**Tote robot for rack storage**

**Who needs it and why**
- Warehouses that keep 600 x 400 mm totes in finger racks, where pickers now walk.
- Product: a low self-driving carrier that runs under the lowest rack level, lifts out one tote and takes it to a picking table.

**Load and handling**
- Tote up to 40 kg, centre of mass up to 150 mm above its base.
- At the table the tote leaves over the carrier's trailing end, at 620 mm or higher. On the road it is held on all four sides.
- Full lift within 3 s.

**Rack and floor (fixed)**
- Clear lane between rack legs: 520 mm. The lane runs through.
- Each tote lies on three fingers along the lane, 50 mm wide and 84 mm between centres. Undersides are 500 mm above the floor, tops 550 mm. They join at one end, 50 mm beyond the tote.
- Turns on the spot in an 800 mm grid square.
- Indoor concrete: steps to 5 mm, friction at least 0.5, position codes on the floor. Ground clearance at least 15 mm.
- Existing 48 V chargers: two contacts, 28 mm between centres, 121 mm above the floor.

**Driving**
- 3 m/s with the tote down. Stops from that speed within 3.5 m.
- Two hours between charges.
- Personnel protection to ISO 3691-4.

**Mass and cost**
- At most 65 kg empty, the limit of our service hoist.
- 1,000 a year. Factory cost at most 4,500 dollars.

**Who makes it**
- A sheet-metal and plastics works with a machining bay.
- It has no heat-treatment furnace, and its tumbler can't take the largest sheet parts.

The designer's answer:

**From under the fingers to over the table**

The carrier must pass below 500 mm, lift a tote off fingers whose tops are at 550 mm, and offer it at 620 mm or more. I set the folded tote seat at 389 mm and the stroke at 300 mm, so the seat reaches 689 mm. The highest folded points, the stop tips, stand at 444 mm.

Three cases size the machine: lifting 40 kg (392 N) from fully folded, stopping from 3 m/s with the tote down, and braking with the tote raised.

**A comb between three fingers**

The gaps between fingers are 84 - 50 = 34 mm. Four upright ribs at 42 and 126 mm either side of the centre stand in or beside them, with 14.6 mm to each finger. They rise 79 mm above the tray floor. Around a 50 mm finger, that lets the tote ride 15 mm above it while the floor stays 14 mm below.

Side guides 410 mm apart centre the tote. The front stops grow out of the two centre ribs, so they also pass between the fingers. Rear stops on the tray would block the end over which the tote leaves. They stand on a fixed tower instead, which stays at 444 mm when the tray rises. The price is that only friction holds a raised tote toward the rear.

**Two short scissor stages**

A single stage with the same 425 mm arms halves the folded screw force. But its arms must open to 58 degrees. The carriage then travels 196 mm, and the raised tray stands on points only 224 mm apart. Two stages open from 8.25 to 29.8 degrees, need 52 mm of travel and keep the supports 369 mm apart.

The screw joins the middle pivots, in the layer between the stages. At base level its 62 mm high frame would cut into the lift's base plate, just above the battery.

**The first millimetre sizes the screw**

Folded, the screw force is 2W / tan 8.25°. The tote alone gives 2 x 392 / 0.145 = 5.4 kN, and the moving parts bring it to about 7.3 kN. A 20 x 5 ball screw carries 15.2 kN. With friction it needs about 7 N m. A 1.27 N m servo through a 7:1 gearbox gives 1.27 x 7 x 0.95 = 8.4 N m. The drive's current limit holds a jam to about 12.4 kN. The screw would run back under load, so the motor has a brake.

For travel, the folded lift lies on eight rests with rubber buffers, and road shocks bypass the screw. The middle pins pull outside the drive frame's beams and would bend them inward, so a cast strut under the motor ties the two sides together.

**Wheels that keep their grip**

Two driven wheels on the centre line turn the carrier on the spot without steering gear. The same servo drives each through a 6:1 hub reducer: 500 rpm on a 130 mm wheel is 3.4 m/s, where 7:1 would fall short of 3. Rated torque gives 2 x 7.2 / 0.065 = 222 N, or 2.3 m/s² at 97 kg.

With four castors and two wheels fixed to one frame, a 5 mm step could unload a drive wheel. Each drive unit therefore shares a rocker with a front castor. The rocker swings 2.5 degrees each way, which allows 203 x sin 2.5° = 8.9 mm between wheel and castor.

A spring at each rocker's castor end gives 5 N/mm x 20 mm = 100 N and presses the wheel down. The pair adds about 120 N to the drive wheels, for an estimated 407 N loaded. A 2 m/s² stop then needs 97 x 2 / 407 = 0.48 of friction. Without the springs it would need more than the floor's 0.5. Stiffer springs would take more load from the rear castors, which must hold the body when it brakes with the tray up.

**Sheet for the frame, castings for the arms**

The cost aim and 1,000 a year decide most processes. The chassis is laser-cut S235 sheet, 2.66 mm thick for the most part, located by tabs and welded. One large casting would need a die 640 mm long. The chassis's weld distortion doesn't shift the scissor's lower seats in plan: those tracks and pivot blocks are dowelled to a flat aluminium plate, held by six M6 bolts.

Each year needs 4,000 outer arms and 2,000 inner frames. Milling them from bar would turn most of the metal into chips. They are gravity die cast in A356, with 2 degrees of draft and machined bores, as are the carriage and drive frame. Having no furnace, we buy the castings already in T6. Aluminium here and in the tray also serves the mass limit.

The tray is 4.76 mm 5052 sheet, bent and welded. The bent sheet doesn't fit the tumbler, so those of its cut edges that a hand meets are broken by hand. Covers, fascia and rear panel are moulded PC-ABS with walls of about 3 mm. Dry composite bushes on 20 mm steel pins need no greasing.

**Power, sight and stopping**

A bought 48 V, 12 Ah pack stands behind the axle. Two contacts behind a funnel in the rear panel meet the charger. A camera reads the floor codes through the middle of the base plate.

A scanner looks ahead, and a switching strip lies in each half of the rubber rim. A safety relay watches both, with the stop button. The drives brake first. Then the relay cuts their torque and the contactor, and the brakes close. Only the strip guards the rear, so the carrier creeps astern at 0.1 m/s and leaves racks forwards.

Power cables run along one side of the frame, signals along the other. The lift motor's two cables climb a lower arm under a sheet cover, with a loose loop at its foot.

**Building and opening it**

The welded frame takes its rims, end panels, rockers and electrics first. The lift drive is built on the bench. The lower stage, drive and upper stage then go in from above, and four middle pins join them. The battery rises on its hatch into a blind-mate socket. The preload screws are set on scales, and the two covers slide on endways. Changing the battery means taking the covers off and hoisting the carrier by four eyes in its end walls. Nobody may reach under it while it hangs, so it is set down on a service table with a raised edge, which we supply with the first carriers and have yet to draw. There it stands on its wheels with the brakes closed, and the 121 x 268 mm hatch comes down through a window of 150 x 300 mm.

**Check against the brief**

The model that follows doesn't have the safety-rated scanner that it needs. That scanner, the pricing and the power cuts with a raised tote hold up its release.

Rack: met, but for an open question on ground clearance. Width is 456 mm against 520, folded height 444 against 500, and the fingers clear the ribs by 14.6 mm. Lengthwise the stop tips reach 320 mm from the tote's centre, 30 mm short of where the fingers join. The turning circle is about 690 mm empty, set by the stop button's head, and about 730 with a tote, against 800. Ground clearance under the body is met at 18.6 mm, at the cover posts' screw heads. Only the running gear is lower: beside each tread, the reducer's turning flange is 9 mm up. Whether the 15 mm limit covers it is still to be asked of the buyer; if so, the flange and its screw circle must shrink. The charger's contact positions are met, 28 mm between centres and 121 mm above the floor.

Handling: the 689 mm seat meets 620. The 40 kg lift is met on rated torque, 7 of 8.4 N m. The stroke takes 52 / 35.7 = 1.5 s at full speed and about 2.2 s with ramps, against 3. Four-sided holding on the road is met: guides 410 mm apart and end stops 606 mm apart rise over 50 mm above the base of the 400 x 600 mm tote.

Driving: 3.4 m/s meets 3. Stopping from 3 m/s takes 9 / (2 x 2) = 2.25 m plus reaction, to be tested. On a warped floor with friction of only 0.5, the lighter wheel may slip from about 1.8 m/s²; braking at that rate takes 2.5 m and leaves 1 m of the 3.5 m for reaction. The 5 mm step is met by the rocker's travel; wheel grip on it is to be tested. Two hours on 576 Wh allows 288 W on average, to be tested. ISO 3691-4 is missed as it stands: its personnel detection calls for a safety-rated scanner, and the one fitted has switching fields but no such rating, and at 230 mm it looks over the standard's lying test body of 200 mm. A safety laser scanner of performance level d must replace it, with its beam below that height. It is larger and much dearer, so its room in the front end and the cost have to be worked out.

Mass: the design figure is 50 kg. Adding up the pieces gives about 57 kg, which I use for the loads; both meet 65. Cost: not costed, so the 4,500 dollars aren't shown; bought units, castings, tooling and labour have to be priced before release. Sheet, die castings and one servo type for all three axes serve it.

Weakest spot: with 40 kg raised, the body starts to nod on its rockers at about 2.4 m/s². That is a fifth above a controlled stop, but no more than the brakes give if the power fails. The rockers' stops catch it. Until the lift motor's torque shows the tray on its rests, the controller must therefore hold the wheel drives to a creep of 0.1 m/s and to starts of 0.5 m/s², which ask only 0.5 / 9.81 = 0.05 of friction under the tote. The model doesn't have this limit yet. Power cuts with 40 kg raised must still show that this creep is slow enough; rack visits take longer.

design.py (build123d, millimetres) builds the pieces and their assembly, and ends with product, the parts list, where each made piece names the folder of its shop programs. Its other words: bodies: what moves as one, the first standing still; joins: how the copies of a body hold; joints: a tree, each at 0 in the pose drawn; stops: copies that meet at the end of a range; loops: pins that close a linkage; couples: gears, screws, belts and cables; rolls: how it runs on the floor; springs: their two ends; cables: drawn only; order: each copy with the way it comes from, and how far; show: about six seconds of the product at work; along: threaded on before the wire is fixed; carries: the load of its use; yearly: how many are made in a year; spec: the ratings, loads, sizes and flows of such a product; drives: what moves each axis; tools: tool points with their payload. Part 1 of 4:

FILE: design.py
"""Tote carrier: a two-wheel AGV with a two-stage scissor lift and a comb tray. The lamp end (-x) is its front."""
import math
from functools import cache

from build123d import *


# ---- stock and threads
STEEL, THIN, MEDIUM, PLATE, HEAVY = 2.66, 1.52, 3.04, 4.76, 6.35  # sheet gauges
STEEL_R, THIN_R, SOFT_R, PLATE_R, HEAVY_R = 3, 1.5, 2, 6, 8  # inside bend radii; SOFT_R in thin aluminium
PITCH = {3: 0.5, 4: 0.7, 5: 0.8, 6: 1, 8: 1.25, 10: 1.5}
CLEAR = {3: 3.4, 4: 4.5, 5: 5.5, 6: 6.6, 8: 9, 10: 11}
CLINCH = {4: (5.4, 7.9, 2), 6: (8.7, 11, 4)}  # self-clinching nuts: hole, body and its height
LEAD_IN = 0.5  # chamfer of bores and pins
EDGE_BREAK = 0.3  # of cut edges that a hand meets, which are drawn square
TAB, TAB_PLAY = 20, 0.2  # tabs that locate welded sheets
DOWEL, DOWEL_L, DOWEL_DEEP = 4, 10, 6  # ISO 2338, in reamed holes
DOWEL_PRESS = DOWEL - 0.02  # through holes of lift base and tray, which hold their dowels by the fit alone
DOWEL_SLOT = (DOWEL + 1, DOWEL + 0.02)  # the second seat of a pair, long toward the first

# ---- body
HALF_L, HALF_W, END_R, CORNER_R = 324, 222, 370, 60
END_C = END_R - HALF_L  # an end's arc has its centre this far beyond the axle
WALL, LEAN, DRAFT = 3, 1, 0.6  # mouldings: wall, lean of the sides, least draft
INSIDE_R, STEP_R = 1.2, 0.5  # inside corners between two walls, and at the foot of a shallow step
SHUT_OFF = 3  # lean of the shell's seam and of the arch's legs, where the mould's halves shut on each other
RIM_Z, SKIRT_Z, WAIST_Z, SHELL_Z, DECK_Z = (20, 34), 56, 64, 187, 208
SEAM = 0.3
SKIRT, RIM_OUT, EDGE_IN, DECK_IN, BROW_IN = 2.6, 6, 4, 15, 6  # out from, or in from, the outline
FLANGE_IN, LIP_IN, LIP_T = 42, 22, 4  # shell's flange and rim's lip
ARCH_R = 78
OPENING_Y, OPENING_FRONT, OPENING_REAR = 142, 240, 250
SCANNER_NOTCH, TOWER_NOTCH = (298, 30), (283, 72)  # x, half width
BROW_Y = (146, 104)  # half width at its foot and on the deck
DECK_FIELD, DECK_FIELD_DEEP = (263, 285, -92, -62), 0.8  # sunk field beside the scanner
SCOOP_Y, SCOOP_Z, TONGUE_Y, TONGUE_H = (32, 58), 196, 33, 4
POSTS = [(x, s * y) for x, y in ((142, 203), (222, 203)) for s in (1, -1)]  # of each half; they pass the fascia when a cover is drawn off
POST_WAY, POST_NOTCH = 9, 15  # a cover slides that far before it lifts; the rim's lip makes room
POST_AF, POST_STUD, POST_RELIEF, POST_TAP, INSERT_L = 10, 10, 2, 12, 8
RIM_SCREWS = [(x, s * y) for x, y in ((105, 208), (304, 66)) for s in (1, -1)]
RIM_STANDOFF = (7.1, 6)  # its washer squeezes the lip by a sixth and then bears on steel
STRIP, STRIP_SKIN, STRIP_Z, STRIP_NOTCH = (3.2, 8), 3, 21, (12, 5)  # switching strip behind the rim's skin, and the way of its lead

# ---- fascia and rear panel, each drawn facing +x
FASCIA_Y, FASCIA_Z = 197, 167
FIELD_Y, FIELD_Z, FIELD_DEEP = 188, (76, 162), 1
BAR_Z, BEZEL, BEZEL_OUT, LIGHT_BAR, BAR_OUT = 144, (354, 26), 1.5, (224, 20), 3
POCKET, POCKET_Y, BUTTON_Z, POCKET_X = (78, 42), 110, 106, 289
STOP_Y, START_Y, BUTTON_HOLE = 128, 92, 16.2
PANEL_Y, PANEL_Z, PANEL_OUT, SURROUND = 186, (82, 158), 2.5, 8
PORT, THROAT, PORT_Z, THROAT_X = (110, 58), (56, 26), 121, 290
FLAP, FLAP_Y, FLAP_Z = (88, 32), 121, 116
LEDGE, LEDGE_T, NUB, NUB_OUT, NUB_Y = 3, 2, (2, 8), 0.7, 24  # the flap lies on a ledge, and four round nubs snap behind it
PULL_TAB, PULL_BEAD, PULL_Y = (12, 7, 2), 4, FLAP_Y + 35  # wide, long, thick
TETHER, TETHER_BARB, TETHER_HOLE, TETHER_Y, TETHER_LEDGE = (2.5, 24), 4, 3, FLAP_Y - 39, 7
FASCIA_BOSSES = [(s * 146, z) for z in (58, BAR_Z) for s in (1, -1)]
PANEL_BOSSES = [(s * 146, z) for z in (91, BAR_Z) for s in (1, -1)]
LAMP_BOARD, LAMP_X, LAMP_SCREW_Y, LAMP_PLUG_Y = (260, 22), 286, 124, 114  # the plug stands beside a screw
BOARD_T, BOARD_R, BOARD_HOLE = 1.6, 3, 3.2

# ---- frame
BASE_Z = 24
FLOOR_Z = BASE_Z + STEEL
SIDE_Y, SIDE_FLANGE_Y, END_X, BULKHEAD_Z = 161, 133, 267, 165
END_OUT = END_X + STEEL
SIDE_TABS, END_TABS = (-150, 150), (-40, 40)
MOTOR_NOTCH, PAD_WINDOW = (48, 106), (180, 256)
BRIDGE_X, UNDER_BRIDGE = 165, (182, 254, 46)  # the bridge roofs this window and the rear castors
SHELF_X, SHELF_Y, SHELF_Z = 240, 28, 188
BRACKET_X, BRACKET_Y, BRACKET_Z = (236, 272), 70, 112
TOWER_RIB, TOWER_RIB_TABS = (23, 8), (46, 92)  # depth below the bracket and at the top; heights of its tabs
EYE_D, EYE_AT = 18, (86, 148)  # lifting eyes, two in each bulkhead
SOUND_SLOT, SOUND_SLOTS, SOUND_X = (16, 5), (15, 10), -282  # count and pitch; the speaker's room opens to the floor
CAMERA_WINDOW, STANDOFF_HOLE = 64, 4.2
BATTERY_WINDOW, HATCH, HATCH_SCREWS = (44, 160, 114), (42, 163, 134), [(x, s * 124) for x in (56, 152) for s in (1, -1)]  # from x to x, half width
LIFT_BOLTS = [(x, s * 143) for x in (-205, 0, 205) for s in (1, -1)]
DUCT_X, DUCT_Y, DUCT_Z, DUCT_SCREWS, DUCT_SCREW_Z = 120, 132, 105, (-90, 90), 118

# ---- wheels and rockers
WHEEL_R, TYRE_Y, HUB_D, HUB_PCD, HUB_BOSS = 65, (183, 222), 115, 100, (44, 1.5)
AXLE_Z = WHEEL_R
DRUM_D, HUB_FACE, HUB_SINK, HUB_SINK_D = 88, 3, 5, 9.5
GUARD_R, GUARD_FLAT, GUARD_Y, GUARD_WASHER = 60, 12, (178, 216), (17, 3)
ROCKER_Y, HINGE_X, SWING, DOUBLER = 165, -125, 2.5, (50, 74)  # the hinge lies well forward, so that the raised load doesn't tip the body about it
CHEEK_WINDOW = (-96, -48, 56, 92)
ROCKER_OUT = ROCKER_Y + HEAVY
PAD_X, PAD_Y = (-250, -186), 72
ROCKER_R, PAD_RELIEF = 6, 24  # corners of the cheek; the pad's bend ends in a round relief, whose corner lies that far over it
HINGE_HUB_D, HINGE_HUB_L, BOLT_HOLE = 34, 22, 10.2
SPRING_X, SPRING_Y = HINGE_X - 100, 184  # a spring lifts each rocker's castor end, and so presses its wheel on the floor
SPRING_D, SPRING_WIRE, SPRING_COILS, SPRING_FREE, SPRING_L = 20, 2.2, 8.5, 65, 45
SPRING_BOSS, SPRING_FLANGE, SPRING_SPIGOT, SPRING_SOCKET = (12, 2.5), 3, (14.5, 5), 8  # its seats: the boss sits in the base plate, or takes the screw's tip
LUG, LUG_Z, PRELOAD_L = (24, 10), 108, 55  # the preload screw's lug: wide, and past the screw; its underside; the screw's length
CASTOR_X, CASTOR_Y, CASTOR_H, CASTOR_R, CASTOR_TRAIL, CASTOR_HOLES = 218, 108, 65, 25, 15, (38, 56)
CASTOR_WELL, CASTOR_SHIFT = 100, 2  # 5 clear of the wheels' sweep; a rocker moves its castor that far each way
SERVO, SERVO_L, SERVO_FLANGE, SERVO_PILOT, SERVO_PCD, SERVO_SHAFT = 60, 128, 8, 50, 70, 14  # 60 mm servo flange
SERVO_PLUGS, PLUG_H = ((10, -65), (-12, -96)), 11  # power and encoder: across and along the motor
SERVO_HOLE = SERVO_PCD / math.sqrt(2)
WHEEL_RATIO, LIFT_RATIO, SERVO_NM, SERVO_PEAK, SERVO_RPM, GEAR_EFFICIENCY = 6, 7, 1.27, 3.8, 3000, 0.95

# ---- scissor
ARM, FOLDED, STROKE = 425, 8.25, 300  # pivot to pivot; angle of the folded arms; lift of the tray
SPAN, STAGE = ARM * math.cos(math.radians(FOLDED)), ARM * math.sin(math.radians(FOLDED))
TRAVEL = SPAN - math.sqrt(ARM**2 - (STAGE + STROKE / 2) ** 2)  # of carriage and rollers
PIVOT_X, PIVOT_H, LIFT_Z = SPAN / 2, 24, 135
SIDE_Z, LOW_Z = LIFT_Z - PLATE, LIFT_Z + PIVOT_H
MID_Z, TOP_Z = LOW_Z + STAGE, LOW_Z + 2 * STAGE
TRAY_Z = TOP_Z + PIVOT_H
PIN, PIN_PLAY, BUSH_OD, BUSH_FLANGE, END_PLAY = 20, 0.04, 23, 1.5, 0.2  # flanged composite bushes, pins f7
BOSS_D, BOSS_L, WEB, ARM_END, ARM_MID = 34, 24, 14, 28, 42
CARRIAGE_Y = 82  # over the liners' flanges
INNER_Y = CARRIAGE_Y + END_PLAY + BUSH_FLANGE  # inner face of the inner arms' bosses
OUTER_Y = INNER_Y + BOSS_L + END_PLAY + BUSH_FLANGE
ARMS_Y = OUTER_Y + BOSS_L
CROSS_WEB, CROSS_T, CROSS_RIB, CROSS_SCREWS = (38, 115), 7, 16, (60, 76)
CLIP_HOLES = (-178, -80)  # M4, in an outer arm's edge
TIE_AT, TIE, TIE_SCREWS = 114, (25, 12), 13
FLAG_R, FLAG_TIP, FLAG_AT, FLAG_HOLE = 15, 6, 19, 12
CAST_DRAFT, CAST_R, STOCK = 2, 2, 1
LINER, LINER_FLANGE, LINER_BORE, LINER_PRESS = (32, 25), (38, 1), 19, 0.04  # steel seat of a middle pin: 3.65 kN and 97 N m put 55 MPa on the casting
CHEEK_Y, PIN_SINK = CARRIAGE_Y - LINER_FLANGE[1], (11, 9)
ROLLER_D, ROLLER_W, ROLLER_BORE, ROLLER_GAP = 24, 15, 8, 1  # track roller NATR8
TRACK_X, TRACK_W, BLOCK_H, BLOCK, BLOCK_SCREWS = (-238, -129), 24, 41, (44, 20), 30
TRACK_SPARE, TRACK_DOWELS, BLOCK_DOWELS = (2, 8), (-221, -146), 12  # the slots run on past the stroke, at its bottom and its top
FOOT_TAP, FLAG_TAP, TIE_TAP, CLIP_TAP, CROSS_TAP, STUD_TAP, BUSH_TAP, TIE_SINK = 13, 10, 14, 6, 14, 12, 12, (9.5, 5.5)  # depths of threads
TRACK_SCREWS = (TRACK_X[0] + 7, TRACK_X[1] - 7)
BASE_TRACK_Y, TOP_TRACK_Y = (y - END_PLAY - BUSH_FLANGE - TRACK_W / 2 for y in (OUTER_Y, INNER_Y))
BASE_BLOCK_Y, TOP_BLOCK_Y = OUTER_Y + BLOCK[1] / 2, INNER_Y + BOSS_L - BLOCK[1] / 2
COVER_X, COVER_TOP, COVER_LIP, COVER_SCREWS = (-172, 190), 33, 0.5, (-160, -120, -50, 60, 150)
CLAMP, CLAMP_ACROSS, CLAMP_LANES, CLAMP_DEEP = (14, 20, 10.5), 12.5, (-6.5, 6), 5.5  # twin clamp of the lift motor's cables
CLAMP_AT, CLAMP_SPACER, LOOP_X, LOOP_SLOT = (-165, OUTER_Y + CLAMP_ACROSS), 35, -250, (-256, -208)  # their loop rolls at about R45
ARM_CLAMPS = (COVER_X[0] + CLAMP[0] / 2, COVER_X[1] - CLAMP[0] / 2)
ANTENNA_AT = (-60, 149)
BASE_X, WELL, SHELF_NOTCH = 263, (-128, 150, 70), (-233, SHELF_Y + 3)  # lift base: half length, service opening, way past the scanner's shelf
WELL_LAP, WELL_NECK, WELL_FLANGE = 12, (55, 202), (235, 64, 195)  # its cover; the flange shuts the tower bracket's front: x, half width, top
WELL_SCREWS = [(x, s * (WELL[2] + WELL_LAP / 2)) for x in (WELL[0] + 10, 10, WELL[1] - 10) for s in (1, -1)]
REST_D, REST_L, BUFFER = 16, 44.5, (20, 10, 10)  # with its buffer, a rest is squeezed 0.5 by the rated load
BASE_RESTS, TOP_RESTS = ([(x, s * y) for x, y in ((188, 66), (-190, front)) for s in (1, -1)] for front in (71, 30))

# ---- lift drive
BOX_H = 62  # height of drive frame and carriage
CARRIAGE_X, CARRIAGE_WALLS = (-24, 67), (6, 22, 22.4, 5)  # from its pivot; front, rear, side and top walls
FRAME_X, SEAT_X, BEAM_Y, BEAM_WALL = -2, 30, (44, 80), 5
FRAME_POCKETS, CORNER_POCKET, FRAME_END = ((36, 79), (85, 128), (134, 177)), (4, 30, 60), 23
STRUT_X, STRUT_Y, STRUT_DEEP, STRUT_R = (200, 226), 70, 14, 1.5  # a strut under the motor closes the drive frame, whose beams the middle pins bend inward
SADDLE_X, SADDLE_Y, SADDLE_Z, SADDLE_R = (188, 248), 50, -SERVO / 2 - 3, 8  # the motor's room over the strut: ends, half width, floor, its corners
ROD_D, ROD_Y, ROD_X, ROD_WAY = 16, 48, (-185, 26), 17
SHAFT_BORE, PIN_BORE = 14, (13, 44)  # the end shafts are hollow shafting; the centre pins are drilled from their inner ends
SHAFT_PLUG, PLUG_FIN = (19, 1, 10), (SHAFT_BORE + 0.6, 0.6, 3)  # plugs of the upper shaft: head, its thickness, shank; their fins: size, thickness, pitch
HOUSING_L, THRUST_D, THRUST_W, JOURNAL = 62, 45, 25, 15  # bearing ZKLN1545
SHOULDER_X = FRAME_X - HOUSING_L
SCREW_D, LEAD, SCREW_L, JOURNAL_L, DRIVE_END = 20, 5, 128, 38, (12, 13)  # ball screw 20 x 5
NUT_D, NUT_L, NUT_FLANGE, NUT_PCD, NUT_ANGLES = 36, 51, (58, 44, 10), 47, (45, 135, 225, 315)
NUT_GRIP, NUT_ACCESS, SEAT_DEEP, BUSH_ROOM = 20.5, 12, 27, (30, 65)  # the nut's screws go in through the carriage's front
END_BUFFER = (56, 38, 7)  # the nut meets it 4.3 past the top of the stroke, 3.7 before the rollers reach their slots' ends
BALL_BUSH, BALL_BUSH_FLANGE, BALL_BUSH_PCD = (28, 37), (48, 6), 38
GEARBOX_L, COUPLING, COUPLING_HUB, COUPLING_X = 70, (30, 35), 11, -24  # jaw coupling
COUPLING_SCREWS = (COUPLING_X + COUPLING_HUB / 2, COUPLING_X + COUPLING[1] - COUPLING_HUB / 2)
LIFT_LIMIT = 1.3  # the lift's drive holds its current to this much of the rated: 11 N m, 12.4 kN on the screw
CUTTER_R = 15.875 / 2  # corner that the end mill leaves beside the gearbox's seat

# ---- tray and tower, heights over the tray's underside
TRAY_X, TRAY_END, TRAY_Y, TRAY_TONGUE = 215, 238, 210, (134, 159)
GUIDE_H, FLARE = 105, (16, 30)
GUIDE_WINDOWS, GUIDE_WINDOW, GUIDE_NOTCH_Y = (-144, 0, 144), (78, 72), 188
FLOOR_WINDOW = (183, 209, -188, -168)
RIB_Y, RIB_H, RIB_WINDOW_Z, RIB_TABS = (42, 126), 84, (18, 69), (-165, 0, 165)
OUTER_WINDOWS, CENTRE_WINDOWS = (4, 102, 72), (5, 88, 57)  # count, pitch, length
STOP_FOOT, STOP_TIP, STOP_H, NOSE, TOWER_DROP = 303, 320, 139, (256, 45), 3  # the tote lies on the ribs alone, clear of the tower
TOWER_X, TOWER_TUBE, TOWER_FOOT = (245, 275), (25, 80, 2), (280, 66)
TOWER_SCREWS = [(x, s * 54) for x in (243, 265) for s in (1, -1)]
SCANNER_X, SCANNER_BASE, SCANNER_D, SCANNER_H = -268, (52, 18), 44, 58

# ---- electrics
BATTERY, BATTERY_X, BATTERY_HOLES = (112, 224, 100), 102, (80, 192)
DOCK, DOCK_AT, DOCK_FEET, DOCK_NOSE, DOCK_Z = (44, 32, 20), (162, 96), (13, 22), (-14, 14, 24, 13), 61  # the battery's socket; its nose: x, long, wide, deep; floor of the pack's notch
DRIVE, DRIVE_X, DRIVE_Y, DRIVE_SCREWS = (84, 70, 28), -112, (-82, 0, 82), 94
COMPUTER, COMPUTER_X, COMPUTER_SCREWS = (60, 88, 24), -212, 100
CAMERA, CAMERA_Z, CAMERA_SCREWS, CAMERA_FOOT = 44, 104, 24, (25, 43)
CONTROL_BOARD, CONTROL_Z, CONTROL_HOLES, STANDOFF_L = (112, 72), 92, (104, 64), 10
SPEAKER_AT, SPEAKER_HOLES, SPEAKER_CUT = (88, 108), 33, 37
GEAR_X, GEAR_SCREWS, PRECHARGE_Y, CONTACTOR_Y, TERMINALS_Y = 203, 54, -54, 5, 60  # switchgear, in a row on the rear bridge
RELAY, RELAY_FEET = (84, 56, 22.5), [(48, -20), (-48, 20)]  # safety relay, on the front bulkhead
CONVERTER_AT, CONVERTER_SCREWS = (-112, 106), 62
SWITCH_AT, FUSE_AT = (FLAP_Y + 21, FLAP_Z), (FLAP_Y - 15, FLAP_Z)  # both behind the service flap
FUSE, FUSE_IN, FUSE_SCREWS, EDGE_LEAD_AT = (36, 22, 12), 27, 38, (-50, 78)
CONTACT_Y, CONTACT_HOLE, CONTACT_BLOCK, CONTACT_SCREW_Y, BLOCK_SINK = 14, 6.2, (96, 30, 18), 39, (8, 7)
SENSOR_Y, SENSOR_FOOT, SENSOR_GAP, SENSOR_SET, SENSOR_L = 70, 44, 1, 3, 35  # each sensor is set in a slot, that far each way
SENSOR_PAST, SENSOR_BRACKET, SENSOR_HOLES = (3, 4.5), 26, 14  # its middle lies that far past the stroke's bottom or top
EAR, TAPPED_EAR, SOCKET_H = 3, 8, 4  # thickness of a unit's feet, height of its sockets

UP, DOWN = (Align.CENTER, Align.CENTER, Align.MIN), (Align.CENTER, Align.CENTER, Align.MAX)
CUT, KEEP = Mode.SUBTRACT, Mode.INTERSECT
FAR = 800


def tan(degrees):
    return math.tan(math.radians(degrees))


def polar(radius, angles):
    return [(radius * math.cos(math.radians(a)), radius * math.sin(math.radians(a))) for a in angles]


def corners(size, x=0, y=0):
    return [(x + a * size[0] / 2, y + b * size[1] / 2) for a, b in ((1, 1), (-1, 1), (-1, -1), (1, -1))]


def square(pitch, x=0, y=0):
    return corners((pitch, pitch), x, y)


def patch(u0, u1, v0, v1, r=0, mode=Mode.ADD):
    """A rectangle from u0 to u1 and v0 to v1 in the sketch at hand."""
    with Locations(((u0 + u1) / 2, (v0 + v1) / 2)):
        return RectangleRounded(abs(u1 - u0), abs(v1 - v0), r, mode=mode) if r else Rectangle(abs(u1 - u0), abs(v1 - v0), mode=mode)


def block(x0, x1, y0, y1, z0, z1, mode=Mode.ADD):
    """A box between those faces in the part at hand."""
    with Locations(((x0 + x1) / 2, (y0 + y1) / 2, (z0 + z1) / 2)):
        return Box(abs(x1 - x0), abs(y1 - y0), abs(z1 - z0), mode=mode)


def disc(d, z0, z1, mode=Mode.ADD):
    """A cylinder about z from z0 to z1 in the part at hand."""
    with Locations((0, 0, min(z0, z1))):
        return Cylinder(d / 2, abs(z1 - z0), align=UP, mode=mode)


def turned(*points):
    """The solid that an outline of (radius, z) sweeps about z."""
    with BuildPart() as part:
        with BuildSketch(Plane.XZ):
            Polygon(*points, align=None)
        revolve(axis=Axis.Z)
    return part.part


def holes(face, spots, d, depth, lead_in=0):
    """Flat-bottomed or through holes that go from the plane face into the part at hand."""
    mouth = [(d / 2 + lead_in, 0), (d / 2, -lead_in)] if lead_in else [(d / 2, 0)]
    tool = turned((0, 0), *mouth, (d / 2, -depth), (0, -depth))
    add([face.location * Pos(*spot) * tool for spot in spots], mode=CUT)


def tapped(face, spots, d, depth):
    """Blind metric threads, drilled three pitches deeper."""
    core, end = (d - PITCH[d]) / 2, depth + 3 * PITCH[d]
    tool = turned((0, 0), (d / 2, 0), (d / 2, -depth), (core, -depth), (core, -end), (0, -end - core / tan(70)))
    add([face.location * Pos(*spot) * tool for spot in spots], mode=CUT)


def reamed(face, spots):
    """Blind seats for dowels, which end in the drill's point."""
    tool = turned((0, 0), (DOWEL / 2, 0), (DOWEL / 2, -DOWEL_DEEP), (0, -DOWEL_DEEP - DOWEL / 2 / tan(59)))
    add([face.location * Pos(*spot) * tool for spot in spots], mode=CUT)


def dowel_seats(hole_x, slot_x):
    """In the foot of the part at hand: a reamed hole that places it, and a slot that keeps it from turning."""
    reamed(-top(0), [(hole_x, 0)])
    with BuildSketch() as slot, Locations((slot_x, 0)):
        SlotOverall(*DOWEL_SLOT)
    extrude(slot.sketch, amount=DOWEL_DEEP, mode=CUT)


def sharp_edges(part):
    """The edges at which two faces of a part meet in an outside corner of over 30 degrees."""
    solid, normals = part.solid(), {}
    for face in solid.faces():
        for edge in face.edges():
            normals.setdefault(edge, []).append(face.normal_at(edge @ 0.5))
    return ShapeList(edge for edge, (a, *b) in normals.items() if b and a.get_angle(b[0]) > 30 and not solid.is_inside(edge @ 0.5 + (a - b[0]) * 0.03))


def top(z):
    """Planes to sketch on and drill from: top faces +z with (x, y), rear +x with (y, z), side -y with (x, z)."""
    return Plane.XY.offset(z)


def rear(x):
    return Plane.YZ.offset(x)


def side(y):
    return Plane.XZ.offset(-y)


def bent(points, thickness, radius):
    """The section of a sheet along its middle line, with that inside bend radius."""
    with BuildSketch() as section:
        with BuildLine():
            FilletPolyline(*points, radius=radius + thickness / 2)
        trace(line_width=thickness)
    return section.sketch


# ======== Skin. Each half is drawn as the +x one; the front pieces are turned round in the assembly.
def outline(inset, z=0):
    """The body's plan, that far in from its waist line."""
    cy = HALF_W - CORNER_R
    cx = math.sqrt((END_R - CORNER_R) ** 2 - cy**2) - END_C
    grow = (END_R - inset) / (END_R - CORNER_R)
    tx, ty, w = (cx + END_C) * grow - END_C, cy * grow, HALF_W - inset
    with BuildLine(top(z)) as line:
        for s in (1, -1):
            Line((-s * cx, -s * w), (s * cx, -s * w))
            RadiusArc((s * cx, -s * w), (s * tx, -s * ty), inset - CORNER_R)
            RadiusArc((s * tx, -s * ty), (s * tx, s * ty), inset - END_R)
            RadiusArc((s * tx, s * ty), (s * cx, s * w), inset - CORNER_R)
    return Wire(line.edges())


def skin(*rows):
    """A solid through plans at rows of (inset, z)."""
    return Solid.make_loft([outline(*row) for row in rows], ruled=True)


def lean(z):
    return (z - WAIST_Z) * tan(LEAN)


def end_wall(inset):
    """All that lies behind the leaning end of the body, that far in from its surface."""
    radius = END_R - inset
    return Solid.make_cone(radius - lean(0), radius - lean(DECK_Z), DECK_Z, Plane(origin=(-END_C, 0, 0), x_dir=(-1, 0, 0), z_dir=(0, 0, 1)))


def plug(y, z, size, radius, x0, x1, draft):
    """A rounded rectangle, of that size at x0, drawn out to x1; with a positive draft it narrows on its way."""
    less = abs(x1 - x0) * tan(draft)
    with BuildPart() as part:
        for x, d in ((x0, 0), (x1, less)):
            with BuildSketch(rear(x)), Locations((y, z)):
                w, h = size[0] - 2 * d, size[1] - 2 * d
                RectangleRounded(w, h, radius - d) if radius < size[1] / 2 else SlotOverall(w, h)
        loft(ruled=True)
    return part.part


def well(x, y, radius, z0, z1, draft):
    """A rounded rectangle from behind the seam to x and +-y at z0, which widens by draft up to z1."""
    with BuildPart() as part:
        for z, d in ((z0, 0), (z1, (z1 - z0) * tan(draft))):
            with BuildSketch(top(z)):
                patch(-50, x + d, -y - d, y + d, radius + d)
        loft(ruled=True)
    return part.part


def wedge(y0, z0, y1, z1, x0, x1=FAR / 2):
    """A trapezium, +-y0 wide at z0 and +-y1 at z1, drawn out along x."""
    with BuildPart() as part:
        with BuildSketch(rear(x0)):
            Polygon((-y0, z0), (y0, z0), (y1, z1), (-y1, z1), align=None)
        extrude(amount=x1 - x0, dir=(1, 0, 0))
    return part.part


def behind_seam(x, draft=DRAFT):
    """All beyond a drafted plane through x at the shell's top."""
    with BuildPart() as part:
        with BuildSketch(Plane.XZ):
            Polygon((x - SHELL_Z * tan(draft), 0), (FAR / 2, 0), (FAR / 2, 250), (x + (250 - SHELL_Z) * tan(draft), 250), align=None)
        extrude(amount=FAR / 2, both=True)
    return part.part


def wheel_arch():
    with BuildPart() as part:
        with BuildSketch(Plane.XZ):
            with BuildLine():
                (x, z), = polar(ARCH_R, [SHUT_OFF])
                foot = x + (AXLE_Z + z) * tan(SHUT_OFF)
                ThreePointArc((x, AXLE_Z + z), (0, AXLE_Z + ARCH_R), (-x, AXLE_Z + z))
                Polyline((-x, AXLE_Z + z), (-foot, 0), (foot, 0), (x, AXLE_Z + z))
            make_face()
        extrude(amount=FAR / 2, both=True)
    return part.part


def shell_skin(inset, foot, head):
    """The shell's side, that far in: skirt, waist and leaning wall."""
    return [(inset - SKIRT - (SKIRT_Z - foot) * tan(LEAN), foot), (inset - SKIRT, SKIRT_Z), (inset, WAIST_Z), (inset + lean(head), head)]


SHELL_FOOT = RIM_Z[1] + SEAM


def shell_seam(front):
    """The two halves end in parallel planes: the front one's edge looks up, the rear one's down."""
    return behind_seam(SEAM / 2, SHUT_OFF if front else -SHUT_OFF)


def shell_room():
    with BuildPart() as room:
        add(skin(*shell_skin(WALL, SHELL_FOOT - 1, SHELL_Z - WALL)))
        fillet(room.edges().group_by(Axis.Z)[-1], INSIDE_R)
    return room.part


def shell_half(front):
    with BuildPart() as shell:
        add(skin(*shell_skin(0, SHELL_FOOT, SHELL_Z - 2), (EDGE_IN, SHELL_Z)))
        add(shell_room(), mode=CUT)
        add(skin((FLANGE_IN, SHELL_Z - 2 * WALL), (FLANGE_IN, DECK_Z)), mode=CUT)
        add(shell_seam(front), mode=KEEP)
        add(wheel_arch(), mode=CUT)
        holes(top(SHELL_Z), POSTS, CLEAR[4], WALL)
    return shell.part


def fascia_opening():
    return plug(0, FASCIA_Z / 2, (2 * (FASCIA_Y + SEAM), FASCIA_Z + 2 * SEAM), 5 + SEAM, 255, FAR / 2, -DRAFT)


def make_front_shell():
    with BuildPart() as shell:
        add(shell_half(True))
        add(fascia_opening(), mode=CUT)
        add(well(*SCANNER_NOTCH, 6, SHELL_Z - 2 * WALL, SHELL_Z + 1, LEAN), mode=CUT)  # the flange lifts past the scanner
    return shell.part


def panel_shape(grow, draft, x1=FAR / 2):
    return plug(0, sum(PANEL_Z) / 2, (2 * (PANEL_Y + grow), PANEL_Z[1] - PANEL_Z[0] + 2 * grow), 8 + grow, 260, x1, draft)


def panel_window():
    """The rear panel's window with the shallow step round it."""
    with BuildPart() as part:
        add(panel_shape(SURROUND, -DRAFT))
        add(skin((1 + lean(0), 0), (1 + lean(DECK_Z), DECK_Z)), mode=CUT)
        add(panel_shape(SEAM, -DRAFT))
    return part.part


def make_rear_shell():
    with BuildPart() as shell:
        add(shell_half(False))
        add(panel_window(), mode=CUT)
        add(wedge(TONGUE_Y - 2, SHELL_Z - TONGUE_H, TONGUE_Y + 2, SHELL_Z + TONGUE_H, HALF_L - 12), mode=CUT)  # notch for the deck's tongue
    return shell.part


def deck_body(front, wall=0):
    """A deck half as a solid; with wall, the room under it."""
    z0, z1 = SHELL_Z - bool(wall), DECK_Z - wall

    def edge(inset):
        slope = (inset - EDGE_IN) / (DECK_Z - SHELL_Z)
        return skin(*[(EDGE_IN + wall * math.hypot(1, slope) + slope * (z - SHELL_Z), z) for z in (z0, z1)])

    with BuildPart() as deck:
        add(edge(DECK_IN))
        if front:
            slope = (BROW_Y[0] - BROW_Y[1]) / (DECK_Z - SHELL_Z)
            add(edge(BROW_IN) & wedge(BROW_Y[0] + 2 * slope - 2 * wall, SHELL_Z - 2, BROW_Y[1] - 2 * slope - 2 * wall, DECK_Z + 2, 200))
        add(behind_seam(SEAM / 2 + wall), mode=KEEP)
        for x, y in ((OPENING_FRONT, OPENING_Y), SCANNER_NOTCH) if front else ((OPENING_REAR, OPENING_Y), TOWER_NOTCH):
            add(well(x + wall, y + wall, 6 + wall, SHELL_Z - 2, DECK_Z + 1, LEAN), mode=CUT)
        if not front:
            add(wedge(SCOOP_Y[0] + wall / 4, SCOOP_Z - wall, 2 * SCOOP_Y[1] - SCOOP_Y[0] + wall / 4, 2 * DECK_Z - SCOOP_Z - wall, TOWER_NOTCH[0] - 10), mode=CUT)
        if wall:
            fillet(sharp_edges(deck.part).filter_by_position(Axis.Z, SHELL_Z, DECK_Z), INSIDE_R)
    return deck.part


def deck_half(front):
    with BuildPart() as deck:
        add(deck_body(front))
        add(deck_body(front, WALL), mode=CUT)
        with Locations(*[(x, y, SHELL_Z) for x, y in POSTS]):  # bosses for the inserts
            Cone(4.6, 5, DECK_Z - SHELL_Z - WALL + 0.5, align=UP)
        core = turned((0, 0), (2.5, 0), (2.5, INSERT_L + 1), (2.3, DECK_Z - SHELL_Z - WALL), (0, DECK_Z - SHELL_Z - WALL))
        add([Pos(x, y, SHELL_Z) * core for x, y in POSTS], mode=CUT)
        if front:
            with BuildSketch(top(DECK_Z)):
                patch(*DECK_FIELD, 2)
            extrude(amount=-DECK_FIELD_DEEP, mode=CUT)
        else:
            tongue = skin((EDGE_IN + 0.1, SHELL_Z - TONGUE_H + SEAM), (EDGE_IN, SHELL_Z)) - skin((EDGE_IN + WALL - 0.3, SHELL_Z - TONGUE_H), (EDGE_IN + WALL, SHELL_Z))
            add(tongue & wedge(TONGUE_Y - 2.5, SHELL_Z - TONGUE_H, TONGUE_Y + 1.5, SHELL_Z + TONGUE_H, 200))
    return deck.part


def make_front_deck():
    return deck_half(True)


def make_rear_deck():
    return deck_half(False)


def end_x(y, z, inset):
    return math.sqrt((END_R - inset - lean(z)) ** 2 - y**2) - END_C


def screw_bosses(spots, x0, d, pilot, surface=0):
    """Cored bosses from x0 to the back of an end wall, for thread-forming screws."""
    for y, z in spots:
        length, foot = end_x(y, z, surface + WALL) - x0, Plane(origin=(x0, y, z), z_dir=(1, 0, 0))
        grow = length * tan(DRAFT)
        add(Solid.make_cone(d / 2, d / 2 + 2 * grow, 2 * length, foot) & end_wall(surface + 1.2))
        add(Solid.make_cone(pilot / 2, pilot / 2 - grow, length - 1, foot), mode=CUT)


def bar_shape(size, grow, draft):
    return plug(0, BAR_Z, (size[0] + 2 * grow, size[1] + 2 * grow), size[1], 270, 340, draft)


def button_pocket(wall=0):
    return plug(POCKET_Y, BUTTON_Z, (POCKET[0] + 2 * wall, POCKET[1] + 2 * wall), POCKET[1], POCKET_X - wall, 340, -LEAN)


def fascia_room():
    with BuildPart() as room:
        add(end_wall(WALL + 0.2))
        add(bar_shape(BEZEL, -2.2, DRAFT) & end_wall(WALL - BEZEL_OUT))
        add(button_pocket(WALL), mode=CUT)
        fillet(sharp_edges(room.part).filter_by_position(Axis.Z, WAIST_Z, FASCIA_Z), STEP_R)
    return room.part


def make_fascia():
    with BuildPart() as fascia:
        add(plug(0, (SHELL_FOOT + FASCIA_Z) / 2, (2 * FASCIA_Y, FASCIA_Z - SHELL_FOOT), 5, 255, 340, 0))
        add(end_wall(0), mode=KEEP)
        add(plug(0, sum(FIELD_Z) / 2, (2 * FIELD_Y, FIELD_Z[1] - FIELD_Z[0]), 14, 260, 340, -DRAFT) - end_wall(FIELD_DEEP), mode=CUT)
        add(bar_shape(BEZEL, 0.8, DRAFT) & end_wall(-BEZEL_OUT))
        add(button_pocket(), mode=CUT)
        fillet(fascia.faces().filter_by(Plane.YZ).sort_by(Axis.X)[-1].edges(), INSIDE_R)
        add(fascia_room(), mode=CUT)
        add(bar_shape(LIGHT_BAR, -0.4, -DRAFT), mode=CUT)
        holes(rear(POCKET_X), [(STOP_Y, BUTTON_Z), (START_Y, BUTTON_Z)], BUTTON_HOLE, WALL)
        screw_bosses(FASCIA_BOSSES, END_OUT, 7, 2.8)
        screw_bosses([(s * LAMP_SCREW_Y, BAR_Z) for s in (1, -1)], LAMP_X, 6, 2.3)
    return fascia.part


def light_bar_room():
    with BuildPart() as room:
        add(end_wall(WALL + 2.2))
        add(bar_shape(LIGHT_BAR, -2.2, DRAFT) & end_wall(2.4 - BAR_OUT))
    return room.part


def make_light_bar():
    with BuildPart() as bar:
        add(bar_shape(LIGHT_BAR, 0.2, DRAFT) & end_wall(-BAR_OUT))
        add(bar_shape(LIGHT_BAR, 3.2, 0) & end_wall(WALL + 0.2))  # flange, bonded to the fascia's back
        add(light_bar_room(), mode=CUT)
    return bar.part


def funnel(wall=0):
    """The charging port, from its throat out through the panel."""
    mouth = end_x(0, PORT_Z, -PANEL_OUT)
    with BuildPart() as part:
        for share in (-0.03 if wall else -0.2, 1.1):
            w, h = (t + (p - t) * share + 2.4 * wall for t, p in zip(THROAT, PORT))
            with BuildSketch(rear(THROAT_X + (mouth - THROAT_X) * share)), Locations((0, PORT_Z)):
                RectangleRounded(w, h, 3 + wall)
        loft(ruled=True)
    return part.part


def flap_shape(grow):
    return plug(FLAP_Y, FLAP_Z, (FLAP[0] + 2 * grow, FLAP[1] + 2 * grow), 4 + grow, 270, 340, -DRAFT)


def flap_opening(grow):
    """The way through the ledge, which is wider at the tether's end."""
    size = (FLAP[0] - TETHER_LEDGE - 2 * (LEDGE - grow), FLAP[1] - 2 * (LEDGE - grow))
    return plug(FLAP_Y + TETHER_LEDGE / 2, FLAP_Z, size, 1 + grow, 270, 340, -DRAFT)


def panel_room():
    with BuildPart() as room:
        add(end_wall(EDGE_IN))
        add(panel_shape(-2.5, DRAFT, 340) & end_wall(WALL - PANEL_OUT))
        add(funnel(2.5), mode=CUT)
        fillet(sharp_edges(room.part).filter_by_position(Axis.Z, *PANEL_Z), INSIDE_R)
        add(flap_shape(2) - end_wall(WALL + LEDGE_T - PANEL_OUT), mode=CUT)
        fillet(sharp_edges(room.part).filter_by_position(Axis.Z, *PANEL_Z), STEP_R)
    return room.part


def make_rear_panel():
    with BuildPart() as panel:
        add(panel_shape(0, DRAFT, 340))
        add(end_wall(-PANEL_OUT), mode=KEEP)
        add(panel_room(), mode=CUT)
        add(funnel(), mode=CUT)
        add(flap_shape(0) - end_wall(WALL - PANEL_OUT), mode=CUT)
        add(flap_opening(0), mode=CUT)
        holes(rear(340), [(TETHER_Y, FLAP_Z)], TETHER_HOLE, 70)
        screw_bosses(PANEL_BOSSES, END_OUT, 7, 2.8, -PANEL_OUT)
    return panel.part


def flap_place(y, inset):
    """On the flap's middle line, that far under the body's surface; x points out of it."""
    x = end_x(y, FLAP_Z, inset)
    return Plane(origin=(x, y, FLAP_Z), x_dir=(x + END_C, y, 0), z_dir=(0, 0, 1))


def make_service_flap():
    behind, (wide, long, thick), (tail, reach) = WALL + LEDGE_T + SEAM - PANEL_OUT, PULL_TAB, TETHER
    with BuildPart() as flap:
        add(flap_opening(-0.1) & end_wall(1 - PANEL_OUT) - end_wall(behind + NUB[0] + 0.5))
        add(flap_shape(-SEAM) & end_wall(0.4 - PANEL_OUT) - end_wall(WALL - PANEL_OUT))
        add(plug(FLAP_Y, FLAP_Z + FLAP[1] / 2, (24, 7), 2, 270, 340, -DRAFT) - end_wall(2 - PANEL_OUT), mode=CUT)  # nail notch
        nub_z = FLAP[1] / 2 - LEDGE + SEAM + NUB_OUT - NUB[0] / 2
        with Locations(*[flap_place(FLAP_Y + s * NUB_Y, behind + NUB[0] / 2) for s in (1, -1)]), Locations((0, 0, nub_z), (0, 0, -nub_z)):
            Cylinder(NUB[0] / 2, NUB[1], rotation=(90, 0, 0))
        with Locations(flap_place(PULL_Y, 1 - PANEL_OUT)):  # pull tab with a bead to grip
            block(0, long, -wide / 2, wide / 2, -thick / 2, thick / 2)
            with Locations((long, 0)):
                Cylinder(PULL_BEAD / 2, wide, rotation=(90, 0, 0))
        tether = turned((0, 0), (tail / 2, 0), (tail / 2, 4 - reach), (TETHER_BARB / 2, 4 - reach), (tail / 4, -reach), (0, -reach))
        add(Plane(origin=flap_place(TETHER_Y, 2 - PANEL_OUT).origin, z_dir=(1, 0, 0)) * tether)
    return flap.part


def along_rim(section, end):
    """A section at the body's side, led round its end from and to that x."""
    with BuildPart() as part:
        sweep(section, path=Wire(outline(0).split(Plane.YZ).edges()))
        block(-FAR, end, -FAR, FAR, 0, WAIST_Z, mode=CUT)
    return part.part


STRIP_OUT = RIM_OUT - STRIP_SKIN


def strip_section(foot):
    with BuildSketch(rear(0)) as section:
        patch(HALF_W + STRIP_OUT - STRIP[0], HALF_W + STRIP_OUT, foot, STRIP_Z + STRIP[1])
    return section.sketch


def make_rim():
    w = HALF_W
    with BuildSketch(rear(0)) as section:
        Polygon((w + RIM_OUT, RIM_Z[0]), (w + RIM_OUT, RIM_Z[1]), (w - EDGE_IN - 3, RIM_Z[1]), (w - EDGE_IN - 3, FLOOR_Z + LIP_T), (w - LIP_IN, FLOOR_Z + LIP_T),
                (w - LIP_IN, FLOOR_Z), (w - EDGE_IN + SEAM, FLOOR_Z), (w - EDGE_IN + SEAM, RIM_Z[0]), align=None)
        fillet(section.vertices().group_by(Axis.X)[-1], 4)
    with BuildPart() as rim:
        add(along_rim(section.sketch - strip_section(0), ARCH_R + 1))  # its skin hangs free before the groove, and presses the strip against the base plate's edge
        block(HALF_L - STRIP_NOTCH[0], HALF_L, -STRIP_NOTCH[1] / 2, STRIP_NOTCH[1] / 2, FLOOR_Z, WAIST_Z, mode=CUT)
        with BuildSketch(top(FLOOR_Z)):  # the lip clears the frame's corners and the posts
            patch(0, END_OUT + 1, -SIDE_Y - 1, SIDE_Y + 1)
            with Locations(*[(x + POST_WAY / 2, y) for x, y in POSTS]):
                SlotCenterToCenter(POST_WAY, POST_NOTCH)
        extrude(amount=LIP_T, mode=CUT)
        holes(top(FLOOR_Z + LIP_T), RIM_SCREWS, RIM_STANDOFF[0] + SEAM, LIP_T)
    return rim.part


POST_L = SHELL_Z - WALL - FLOOR_Z


def make_cover_post():
    with BuildPart() as post:
        with BuildSketch():
            RegularPolygon(POST_AF / 2, 6, major_radius=False)
        extrude(amount=POST_L)
        disc(3, POST_L, POST_L + POST_RELIEF)
        add(Pos(0, 0, POST_L) * turned((0, POST_RELIEF), (2, POST_RELIEF), (2, POST_STUD - 0.5), (1.5, POST_STUD), (0, POST_STUD)))
        tapped(-top(0), [(0, 0)], 5, POST_TAP)
    return post.part


# ======== Frame: one weldment of laser-cut sheet
def tab_slots(spots, along, across):
    with Locations(*spots):
        Rectangle(along + TAB_PLAY, across + TAB_PLAY, mode=CUT)


RIM_TAPS = [(s * x, y) for s in (1, -1) for x, y in RIM_SCREWS]
DRIVE_TAPS = [(DRIVE_X + s * DRIVE_SCREWS / 2, y) for y in DRIVE_Y for s in (1, -1)] + [(COMPUTER_X, s * COMPUTER_SCREWS / 2) for s in (1, -1)]
CAMERA_TAPS = [(CAMERA_FOOT[1] - 6, s * CAMERA_SCREWS / 2) for s in (1, -1)]
BATTERY_TAPS = corners(BATTERY_HOLES, BATTERY_X)
BASE_SEATS = {CLINCH[4][0]: CAMERA_TAPS + HATCH_SCREWS, RIM_STANDOFF[0]: RIM_TAPS}  # of clinched nuts and standoffs
POST_SPOTS = [(s * x, s * y) for s in (1, -1) for x, y in POSTS]

def make_base_plate():
    with BuildPart() as plate:
        with BuildSketch():
            add(Face(outline(EDGE_IN)))
            for s in (1, -1):
                patch(-ARCH_R, ARCH_R, s * (SIDE_Y + 1), s * FAR / 2, 6, CUT)  # the rocker dips past this edge, 3 clear of it
                tab_slots([(x, s * (SIDE_Y - STEEL / 2)) for x in SIDE_TABS], TAB, STEEL)
                tab_slots([(s * (END_X + STEEL / 2), y) for y in END_TABS], STEEL, TAB)
            patch(*BATTERY_WINDOW, -BATTERY_WINDOW[2], 6, CUT)
            patch(*UNDER_BRIDGE, -UNDER_BRIDGE[2], 12, CUT)
            with Locations(*[(CASTOR_X, s * CASTOR_Y) for s in (1, -1)]):
                Circle(CASTOR_WELL / 2, mode=CUT)
            with Locations(*[(-CASTOR_X, s * CASTOR_Y) for s in (1, -1)]):
                SlotCenterToCenter(2 * CASTOR_SHIFT, CASTOR_WELL, mode=CUT)
            with Locations(*[(SPRING_X, s * SPRING_Y) for s in (1, -1)]):
                Circle(SPRING_BOSS[0] / 2 + TAB_PLAY, mode=CUT)
            with Locations((SOUND_X, 0)), GridLocations(0, SOUND_SLOTS[1], 1, SOUND_SLOTS[0]):
                SlotOverall(*SOUND_SLOT, mode=CUT)
            with Locations(*[(DRIVE_X, y) for y in DRIVE_Y]):  # the drives' bases lie in the open air
                RectangleRounded(DRIVE[0] - 16, DRIVE[1] - 16, 8, mode=CUT)
            with Locations((COMPUTER_X, 0)):
                RectangleRounded(COMPUTER[0] - 16, COMPUTER[1] - 16, 8, mode=CUT)
            RectangleRounded(2 * CAMERA_FOOT[0] - 4, CAMERA_WINDOW, 12, mode=CUT)
            with Locations(*POST_SPOTS):  # wide, so that each cover is set to its seams
                Circle(CLEAR[6] / 2, mode=CUT)
            with Locations(*DRIVE_TAPS):
                Circle(CLEAR[4] / 2, mode=CUT)
        extrude(amount=STEEL)
        for d, spots in BASE_SEATS.items():
            holes(top(STEEL), spots, d, STEEL)
    return plate.part


def make_battery_hatch():
    """The battery stands on it, and comes out downward with it."""
    with BuildPart() as hatch:
        with BuildSketch():
            patch(*HATCH, -HATCH[2], 6)
            with Locations(*HATCH_SCREWS, *BATTERY_TAPS):
                Circle(CLEAR[4] / 2, mode=CUT)
        extrude(amount=MEDIUM)
    return hatch.part


def pad_stop(z, degrees):
    """Height of the front edge of a rocker's pad, at z when level, after it has swung."""
    return AXLE_Z + (z - AXLE_Z) * math.cos(math.radians(degrees)) + (HINGE_X - PAD_X[0]) * math.sin(math.radians(degrees))


PAD_TOP = CASTOR_H + HEAVY + HEAVY_R - math.sqrt(HEAVY_R**2 - (SIDE_Y - ROCKER_Y + HEAVY_R) ** 2)  # where the pad, already in its bend, passes the side member
ANTENNA_HOLES = [(s * ANTENNA_AT[0], ANTENNA_AT[1]) for s in (1, -1)]


def make_side_member():
    y, z, foot = SIDE_Y - STEEL / 2, SIDE_Z - STEEL / 2, BASE_Z + SEAM
    with BuildPart() as member:
        with BuildSketch(Plane.YZ):
            add(bent([(y, FLOOR_Z), (y, z), (SIDE_FLANGE_Y, z)], STEEL, STEEL_R))
        extrude(amount=END_X, both=True)
        for x in SIDE_TABS:
            block(x - TAB / 2, x + TAB / 2, SIDE_Y - STEEL, SIDE_Y, foot, FLOOR_Z)
        with BuildSketch(side(SIDE_Y)):
            patch(-MOTOR_NOTCH[0], MOTOR_NOTCH[0], 0, MOTOR_NOTCH[1], 6)
            for s in (1, -1):
                patch(s * PAD_WINDOW[0], s * PAD_WINDOW[1], pad_stop(CASTOR_H, -SWING), pad_stop(PAD_TOP, SWING), 3)
                patch(s * 62, s * 92, 45, 95, 10)
                patch(s * 180, s * 250, 92, 112, 8)
        extrude(amount=STEEL, mode=CUT)
        holes(side(SIDE_Y - STEEL), [(s * HINGE_X, AXLE_Z) for s in (1, -1)], BOLT_HOLE, STEEL)
        holes(side(SIDE_Y - STEEL), [(x, DUCT_SCREW_Z) for x in DUCT_SCREWS], CLINCH[4][0], STEEL)
        holes(top(SIDE_Z), LIFT_BOLTS[::2], CLINCH[6][0], STEEL)
        holes(top(SIDE_Z), ANTENNA_HOLES, 8, STEEL)
    return member.part


def make_pivot_doubler():
    with BuildPart() as doubler:
        with BuildSketch() as shape:
            patch(-DOUBLER[0] / 2, DOUBLER[0] / 2, FLOOR_Z - AXLE_Z, FLOOR_Z - AXLE_Z + DOUBLER[1])
            fillet(shape.vertices().group_by(Axis.Y)[-1], 15)
            Circle(CLEAR[10] / 2, mode=CUT)
        extrude(amount=PLATE / 2, both=True)
    return doubler.part


def bulkhead_sketch(bosses):
    with BuildSketch() as wall:
        patch(-SIDE_Y, SIDE_Y, FLOOR_Z, BULKHEAD_Z)
        fillet(wall.vertices().group_by(Axis.Y)[-1], 8)
        for y in END_TABS:
            patch(y - TAB / 2, y + TAB / 2, BASE_Z + SEAM, FLOOR_Z)
        with Locations(*bosses):
            Circle(2, mode=CUT)
        with Locations(*[(s * EYE_AT[0], EYE_AT[1]) for s in (1, -1)]):
            Circle(EYE_D / 2, mode=CUT)
    return wall.sketch


SPEAKER_TAPS = square(SPEAKER_HOLES, -SPEAKER_AT[0], SPEAKER_AT[1])
CONTROL_SPOTS = [(a * CONTROL_HOLES[0] / 2, CONTROL_Z + b * CONTROL_HOLES[1] / 2) for a in (1, -1) for b in (1, -1)]
SCANNER_TAPS = [(-SCANNER_X - 20, s * 20) for s in (1, -1)]
RELAY_TAPS = [(y, CONTROL_Z + z) for y, z in RELAY_FEET]


def make_front_bulkhead():
    x, z = END_X + STEEL / 2, SHELF_Z - STEEL / 2
    with BuildPart() as bulkhead:
        with BuildSketch(rear(END_X)):
            add(bulkhead_sketch(FASCIA_BOSSES))
            patch(CONTROL_BOARD[0] / 2 + 3, STOP_Y + 15, BUTTON_Z - 28, BUTTON_Z + 17, 6, CUT)  # buttons, and the safety relay's cables
            patch(LAMP_PLUG_Y - 10, LAMP_PLUG_Y + 10, BAR_Z - 9, BAR_Z + 9, 6, CUT)
            patch(-36, 36, CONTROL_Z - 24, CONTROL_Z + 24, 8, CUT)
            for s in (1, -1):  # room for the castors
                patch(s * (CASTOR_Y - 30), s * (CASTOR_Y + 30), 0, CASTOR_H, 10, CUT)
            with Locations((-SPEAKER_AT[0], SPEAKER_AT[1])):
                Circle(SPEAKER_CUT / 2, mode=CUT)
        extrude(amount=STEEL)
        with BuildSketch(Plane.XZ):  # shelf for the scanner
            add(bent([(x, BULKHEAD_Z), (x, z), (SHELF_X, z)], STEEL, STEEL_R))
        extrude(amount=SHELF_Y, both=True)
        holes(top(SHELF_Z), [(SHELF_X + 10, 0)], 10, STEEL)
        holes(top(SHELF_Z), SCANNER_TAPS, 3, STEEL)
        holes(rear(END_OUT), SPEAKER_TAPS, 3, STEEL)
        holes(rear(END_OUT), CONTROL_SPOTS, STANDOFF_HOLE, STEEL)
        holes(rear(END_OUT), RELAY_TAPS, CLINCH[4][0], STEEL)
    return bulkhead.part


BLOCK_TAPS = [(s * CONTACT_SCREW_Y, PORT_Z) for s in (1, -1)]
CONVERTER_TAPS = [(CONVERTER_AT[0] + s * CONVERTER_SCREWS / 2, CONVERTER_AT[1]) for s in (1, -1)]
FUSE_TAPS = [(FUSE_AT[0], FUSE_AT[1] + s * FUSE_SCREWS / 2) for s in (1, -1)]
TOWER_RIB_Y = BRACKET_Y - PLATE / 2


def make_rear_bulkhead():
    with BuildPart() as bulkhead:
        with BuildSketch(rear(END_X)):
            add(bulkhead_sketch(PANEL_BOSSES))
            patch(-2 * CONTACT_Y, 2 * CONTACT_Y, PORT_Z - 11, PORT_Z + 11, 6, CUT)
            for y0, y1 in ((-146, -84), (-52, 52), (84, 146)):
                patch(y0, y1, 36, 56, 8, CUT)
            tab_slots([(s * TOWER_RIB_Y, z) for z in TOWER_RIB_TABS for s in (1, -1)], PLATE, TAB)
            tab_slots([FUSE_AT], FUSE[0] + TAB_PLAY, FUSE[1] + TAB_PLAY)
            with Locations(SWITCH_AT, EDGE_LEAD_AT):
                Circle(BUTTON_HOLE / 2, mode=CUT)
        extrude(amount=STEEL)
        holes(rear(END_OUT), BLOCK_TAPS + CONVERTER_TAPS + FUSE_TAPS, CLINCH[4][0], STEEL)
    return bulkhead.part


def make_tower_rib():
    """It backs a leg of the tower bracket, and leads a push on the tower down into the bridge and the base plate."""
    deep, tip = TOWER_RIB
    with BuildPart() as gusset:
        with BuildSketch():
            Polygon((0, FLOOR_Z), (deep, FLOOR_Z), (deep, BRACKET_Z), (tip, BULKHEAD_Z), (0, BULKHEAD_Z), align=None)
            for z in TOWER_RIB_TABS:
                patch(SEAM - STEEL, 0, z - TAB / 2, z + TAB / 2)
        extrude(amount=PLATE / 2, both=True)
    return gusset.part


BRIDGE_Z = CASTOR_H + STEEL
REAR_CASTOR_NUTS = [spot for s in (1, -1) for spot in corners(CASTOR_HOLES, CASTOR_X, s * CASTOR_Y)]
BRIDGE_TAPS = ([(GEAR_X + s * GEAR_SCREWS / 2, y) for y in (PRECHARGE_Y, CONTACTOR_Y, TERMINALS_Y) for s in (1, -1)]
               + [(DOCK_AT[0] + DOCK_FEET[0], DOCK_AT[1] + s * DOCK_FEET[1]) for s in (1, -1)])


def make_rear_bridge():
    x, z = BRIDGE_X + STEEL / 2, CASTOR_H + STEEL / 2
    with BuildPart() as bridge:
        with BuildSketch(Plane.XZ):
            add(bent([(x, FLOOR_Z), (x, z), (END_X, z)], STEEL, STEEL_R))
        extrude(amount=SIDE_Y - STEEL, both=True)
        holes(top(BRIDGE_Z), REAR_CASTOR_NUTS, CLINCH[6][0], STEEL)
        holes(top(BRIDGE_Z), BRIDGE_TAPS, CLINCH[4][0], STEEL)
    return bridge.part


def make_tower_bracket():
    y, z = BRACKET_Y - PLATE / 2, DECK_Z - HEAVY - PLATE / 2
    with BuildPart() as bracket:
        with BuildSketch(rear(BRACKET_X[0])):
            add(bent([(-y, BRACKET_Z), (-y, z), (y, z), (y, BRACKET_Z)], PLATE, PLATE_R))
        extrude(amount=BRACKET_X[1] - BRACKET_X[0])
        block(END_X, FAR, -FAR, FAR, 0, BULKHEAD_Z, mode=CUT)  # the legs hook over the bulkhead's edge
        holes(top(DECK_Z - HEAVY), TOWER_SCREWS, 5, PLATE)
    return bracket.part


def make_cable_tray():
    y0, y1, z = DUCT_Y + THIN / 2, SIDE_Y - STEEL - THIN / 2, DUCT_Z + THIN / 2
    with BuildPart() as tray:
        with BuildSketch(rear(-DUCT_X)):
            add(bent([(y0, DUCT_Z + 9), (y0, z), (y1, z), (y1, DUCT_SCREW_Z + 5)], THIN, SOFT_R))
        extrude(amount=2 * DUCT_X)
        holes(side(y1 - THIN / 2), [(x, DUCT_SCREW_Z) for x in DUCT_SCREWS], CLEAR[4], THIN)
        with BuildSketch(top(DUCT_Z)), Locations((0, (y0 + y1) / 2)), GridLocations(50, 0, 5, 1):  # slots for cable ties
            SlotOverall(12, 5)
        extrude(amount=THIN, mode=CUT)
    return tray.part


def make_camera_bracket():
    x, z0, z1 = CAMERA_FOOT[0] + THIN / 2, FLOOR_Z + THIN / 2, CAMERA_Z + THIN / 2
    with BuildPart() as bracket:
        with BuildSketch(Plane.XZ):
            add(bent([(CAMERA_FOOT[1], z0), (x, z0), (x, z1), (-CAMERA / 2, z1)], THIN, THIN_R))
        extrude(amount=CAMERA / 2 + 6, both=True)
        holes(top(FLOOR_Z + THIN), CAMERA_TAPS, CLEAR[4], THIN)
        holes(top(CAMERA_Z + THIN), [(0, s * CAMERA_SCREWS / 2) for s in (1, -1)], CLEAR[4], THIN)
    return bracket.part


def make_charging_block():
    with BuildPart() as insulator:
        with BuildSketch():
            RectangleRounded(*CONTACT_BLOCK[:2], 4)
        extrude(amount=CONTACT_BLOCK[2])
        holes(top(CONTACT_BLOCK[2]), [(s * CONTACT_Y, 0) for s in (1, -1)], CONTACT_HOLE, CONTACT_BLOCK[2])
        with Locations(*[(s * CONTACT_SCREW_Y, 0, CONTACT_BLOCK[2]) for s in (1, -1)]):
            CounterBoreHole(CLEAR[4] / 2, BLOCK_SINK[0] / 2, BLOCK_SINK[1])
    return insulator.part


CONTACT_PROFILE = [(0, 4), (8.5, 4), (9.5, 3), (9.5, 0), (3, 0), (3, -31.3), (2.3, -32), (0, -32)]


def make_charging_contact():
    with BuildPart() as contact:
        add(turned(*CONTACT_PROFILE))
    return contact.part


# ======== Rockers and wheels
def make_right_rocker():
    y, z, knee = ROCKER_Y + HEAVY / 2, CASTOR_H + HEAVY / 2, CASTOR_H + HEAVY + HEAVY_R
    half, high = SERVO / 2 + 6, AXLE_Z + 45
    with BuildPart() as rocker:
        with BuildSketch(side(ROCKER_OUT)) as cheek:
            Polygon((PAD_X[0], knee), (PAD_X[1], knee), (PAD_X[1], knee + PAD_RELIEF), (HINGE_X - 25, AXLE_Z - 27), (-60, AXLE_Z - 27), (-half, AXLE_Z - half),
                    (half, AXLE_Z - half), (half, AXLE_Z + half), (-half, AXLE_Z + half), (-70, high), (PAD_X[0] + 8, high), (PAD_X[0], high - 8), align=None)
            fillet([corner for corner in cheek.vertices().sort_by(Axis.X)[2:] if abs(corner.Y - knee) > 1], ROCKER_R)
            patch(*CHEEK_WINDOW, 12, CUT)
            patch(SPRING_X - (TAB + TAB_PLAY) / 2, SPRING_X + (TAB + TAB_PLAY) / 2, LUG_Z, FAR, mode=CUT)  # notch for the spring lug
        extrude(amount=HEAVY, dir=(0, -1, 0))
        with BuildSketch(rear(PAD_X[0])):  # pad for the castor
            add(bent([(y, knee + 4), (y, z), (PAD_Y, z)], HEAVY, HEAVY_R))
        extrude(amount=PAD_X[1] - PAD_X[0])
        holes(side(ROCKER_Y), [(0, AXLE_Z)], SERVO_PILOT, HEAVY)
        holes(side(ROCKER_Y), square(SERVO_HOLE, 0, AXLE_Z), CLEAR[5], HEAVY)
        holes(side(ROCKER_Y), [(HINGE_X, AXLE_Z)], HINGE_HUB_D + 0.2, HEAVY)
        holes(top(CASTOR_H + HEAVY), corners(CASTOR_HOLES, -CASTOR_X, CASTOR_Y), 6, HEAVY)
    return rocker.part


def make_left_rocker():
    with BuildPart() as rocker:
        add(make_right_rocker())
        mirror(about=Plane.XZ, mode=Mode.REPLACE)
    return rocker.part


def make_rocker_hub():
    with BuildPart() as hub:
        disc(HINGE_HUB_D, 0, HINGE_HUB_L)
        Hole(BUSH_OD / 2)
        chamfer(hub.edges().filter_by(GeomType.CIRCLE), 1)
    return hub.part


PIN_R = (PIN - PIN_PLAY) / 2
ROCKER_PIN_L = HINGE_HUB_L + 2 * (BUSH_FLANGE + END_PLAY)
ROCKER_PIN_PROFILE = [(15, ROCKER_PIN_L + 3), (15, ROCKER_PIN_L), (PIN_R, ROCKER_PIN_L), (PIN_R, LEAD_IN), (PIN_R - LEAD_IN, 0)]


def make_rocker_pin():
    with BuildPart() as pin:
        add(turned((0, ROCKER_PIN_L + 3), *ROCKER_PIN_PROFILE, (0, 0)))
        Hole(BOLT_HOLE / 2)
    return pin.part


def make_spring_lug():
    wide, past = LUG
    with BuildPart() as lug:
        with BuildSketch() as shape:
            patch(-wide / 2, wide / 2, ROCKER_OUT - SPRING_Y, past)
            fillet(shape.vertices().group_by(Axis.Y)[-1], 6)
            patch(-TAB / 2, TAB / 2, ROCKER_Y - SPRING_Y, 0)
        extrude(amount=HEAVY)
        holes(top(HEAVY), [(0, 0)], 6, HEAVY)
    return lug.part
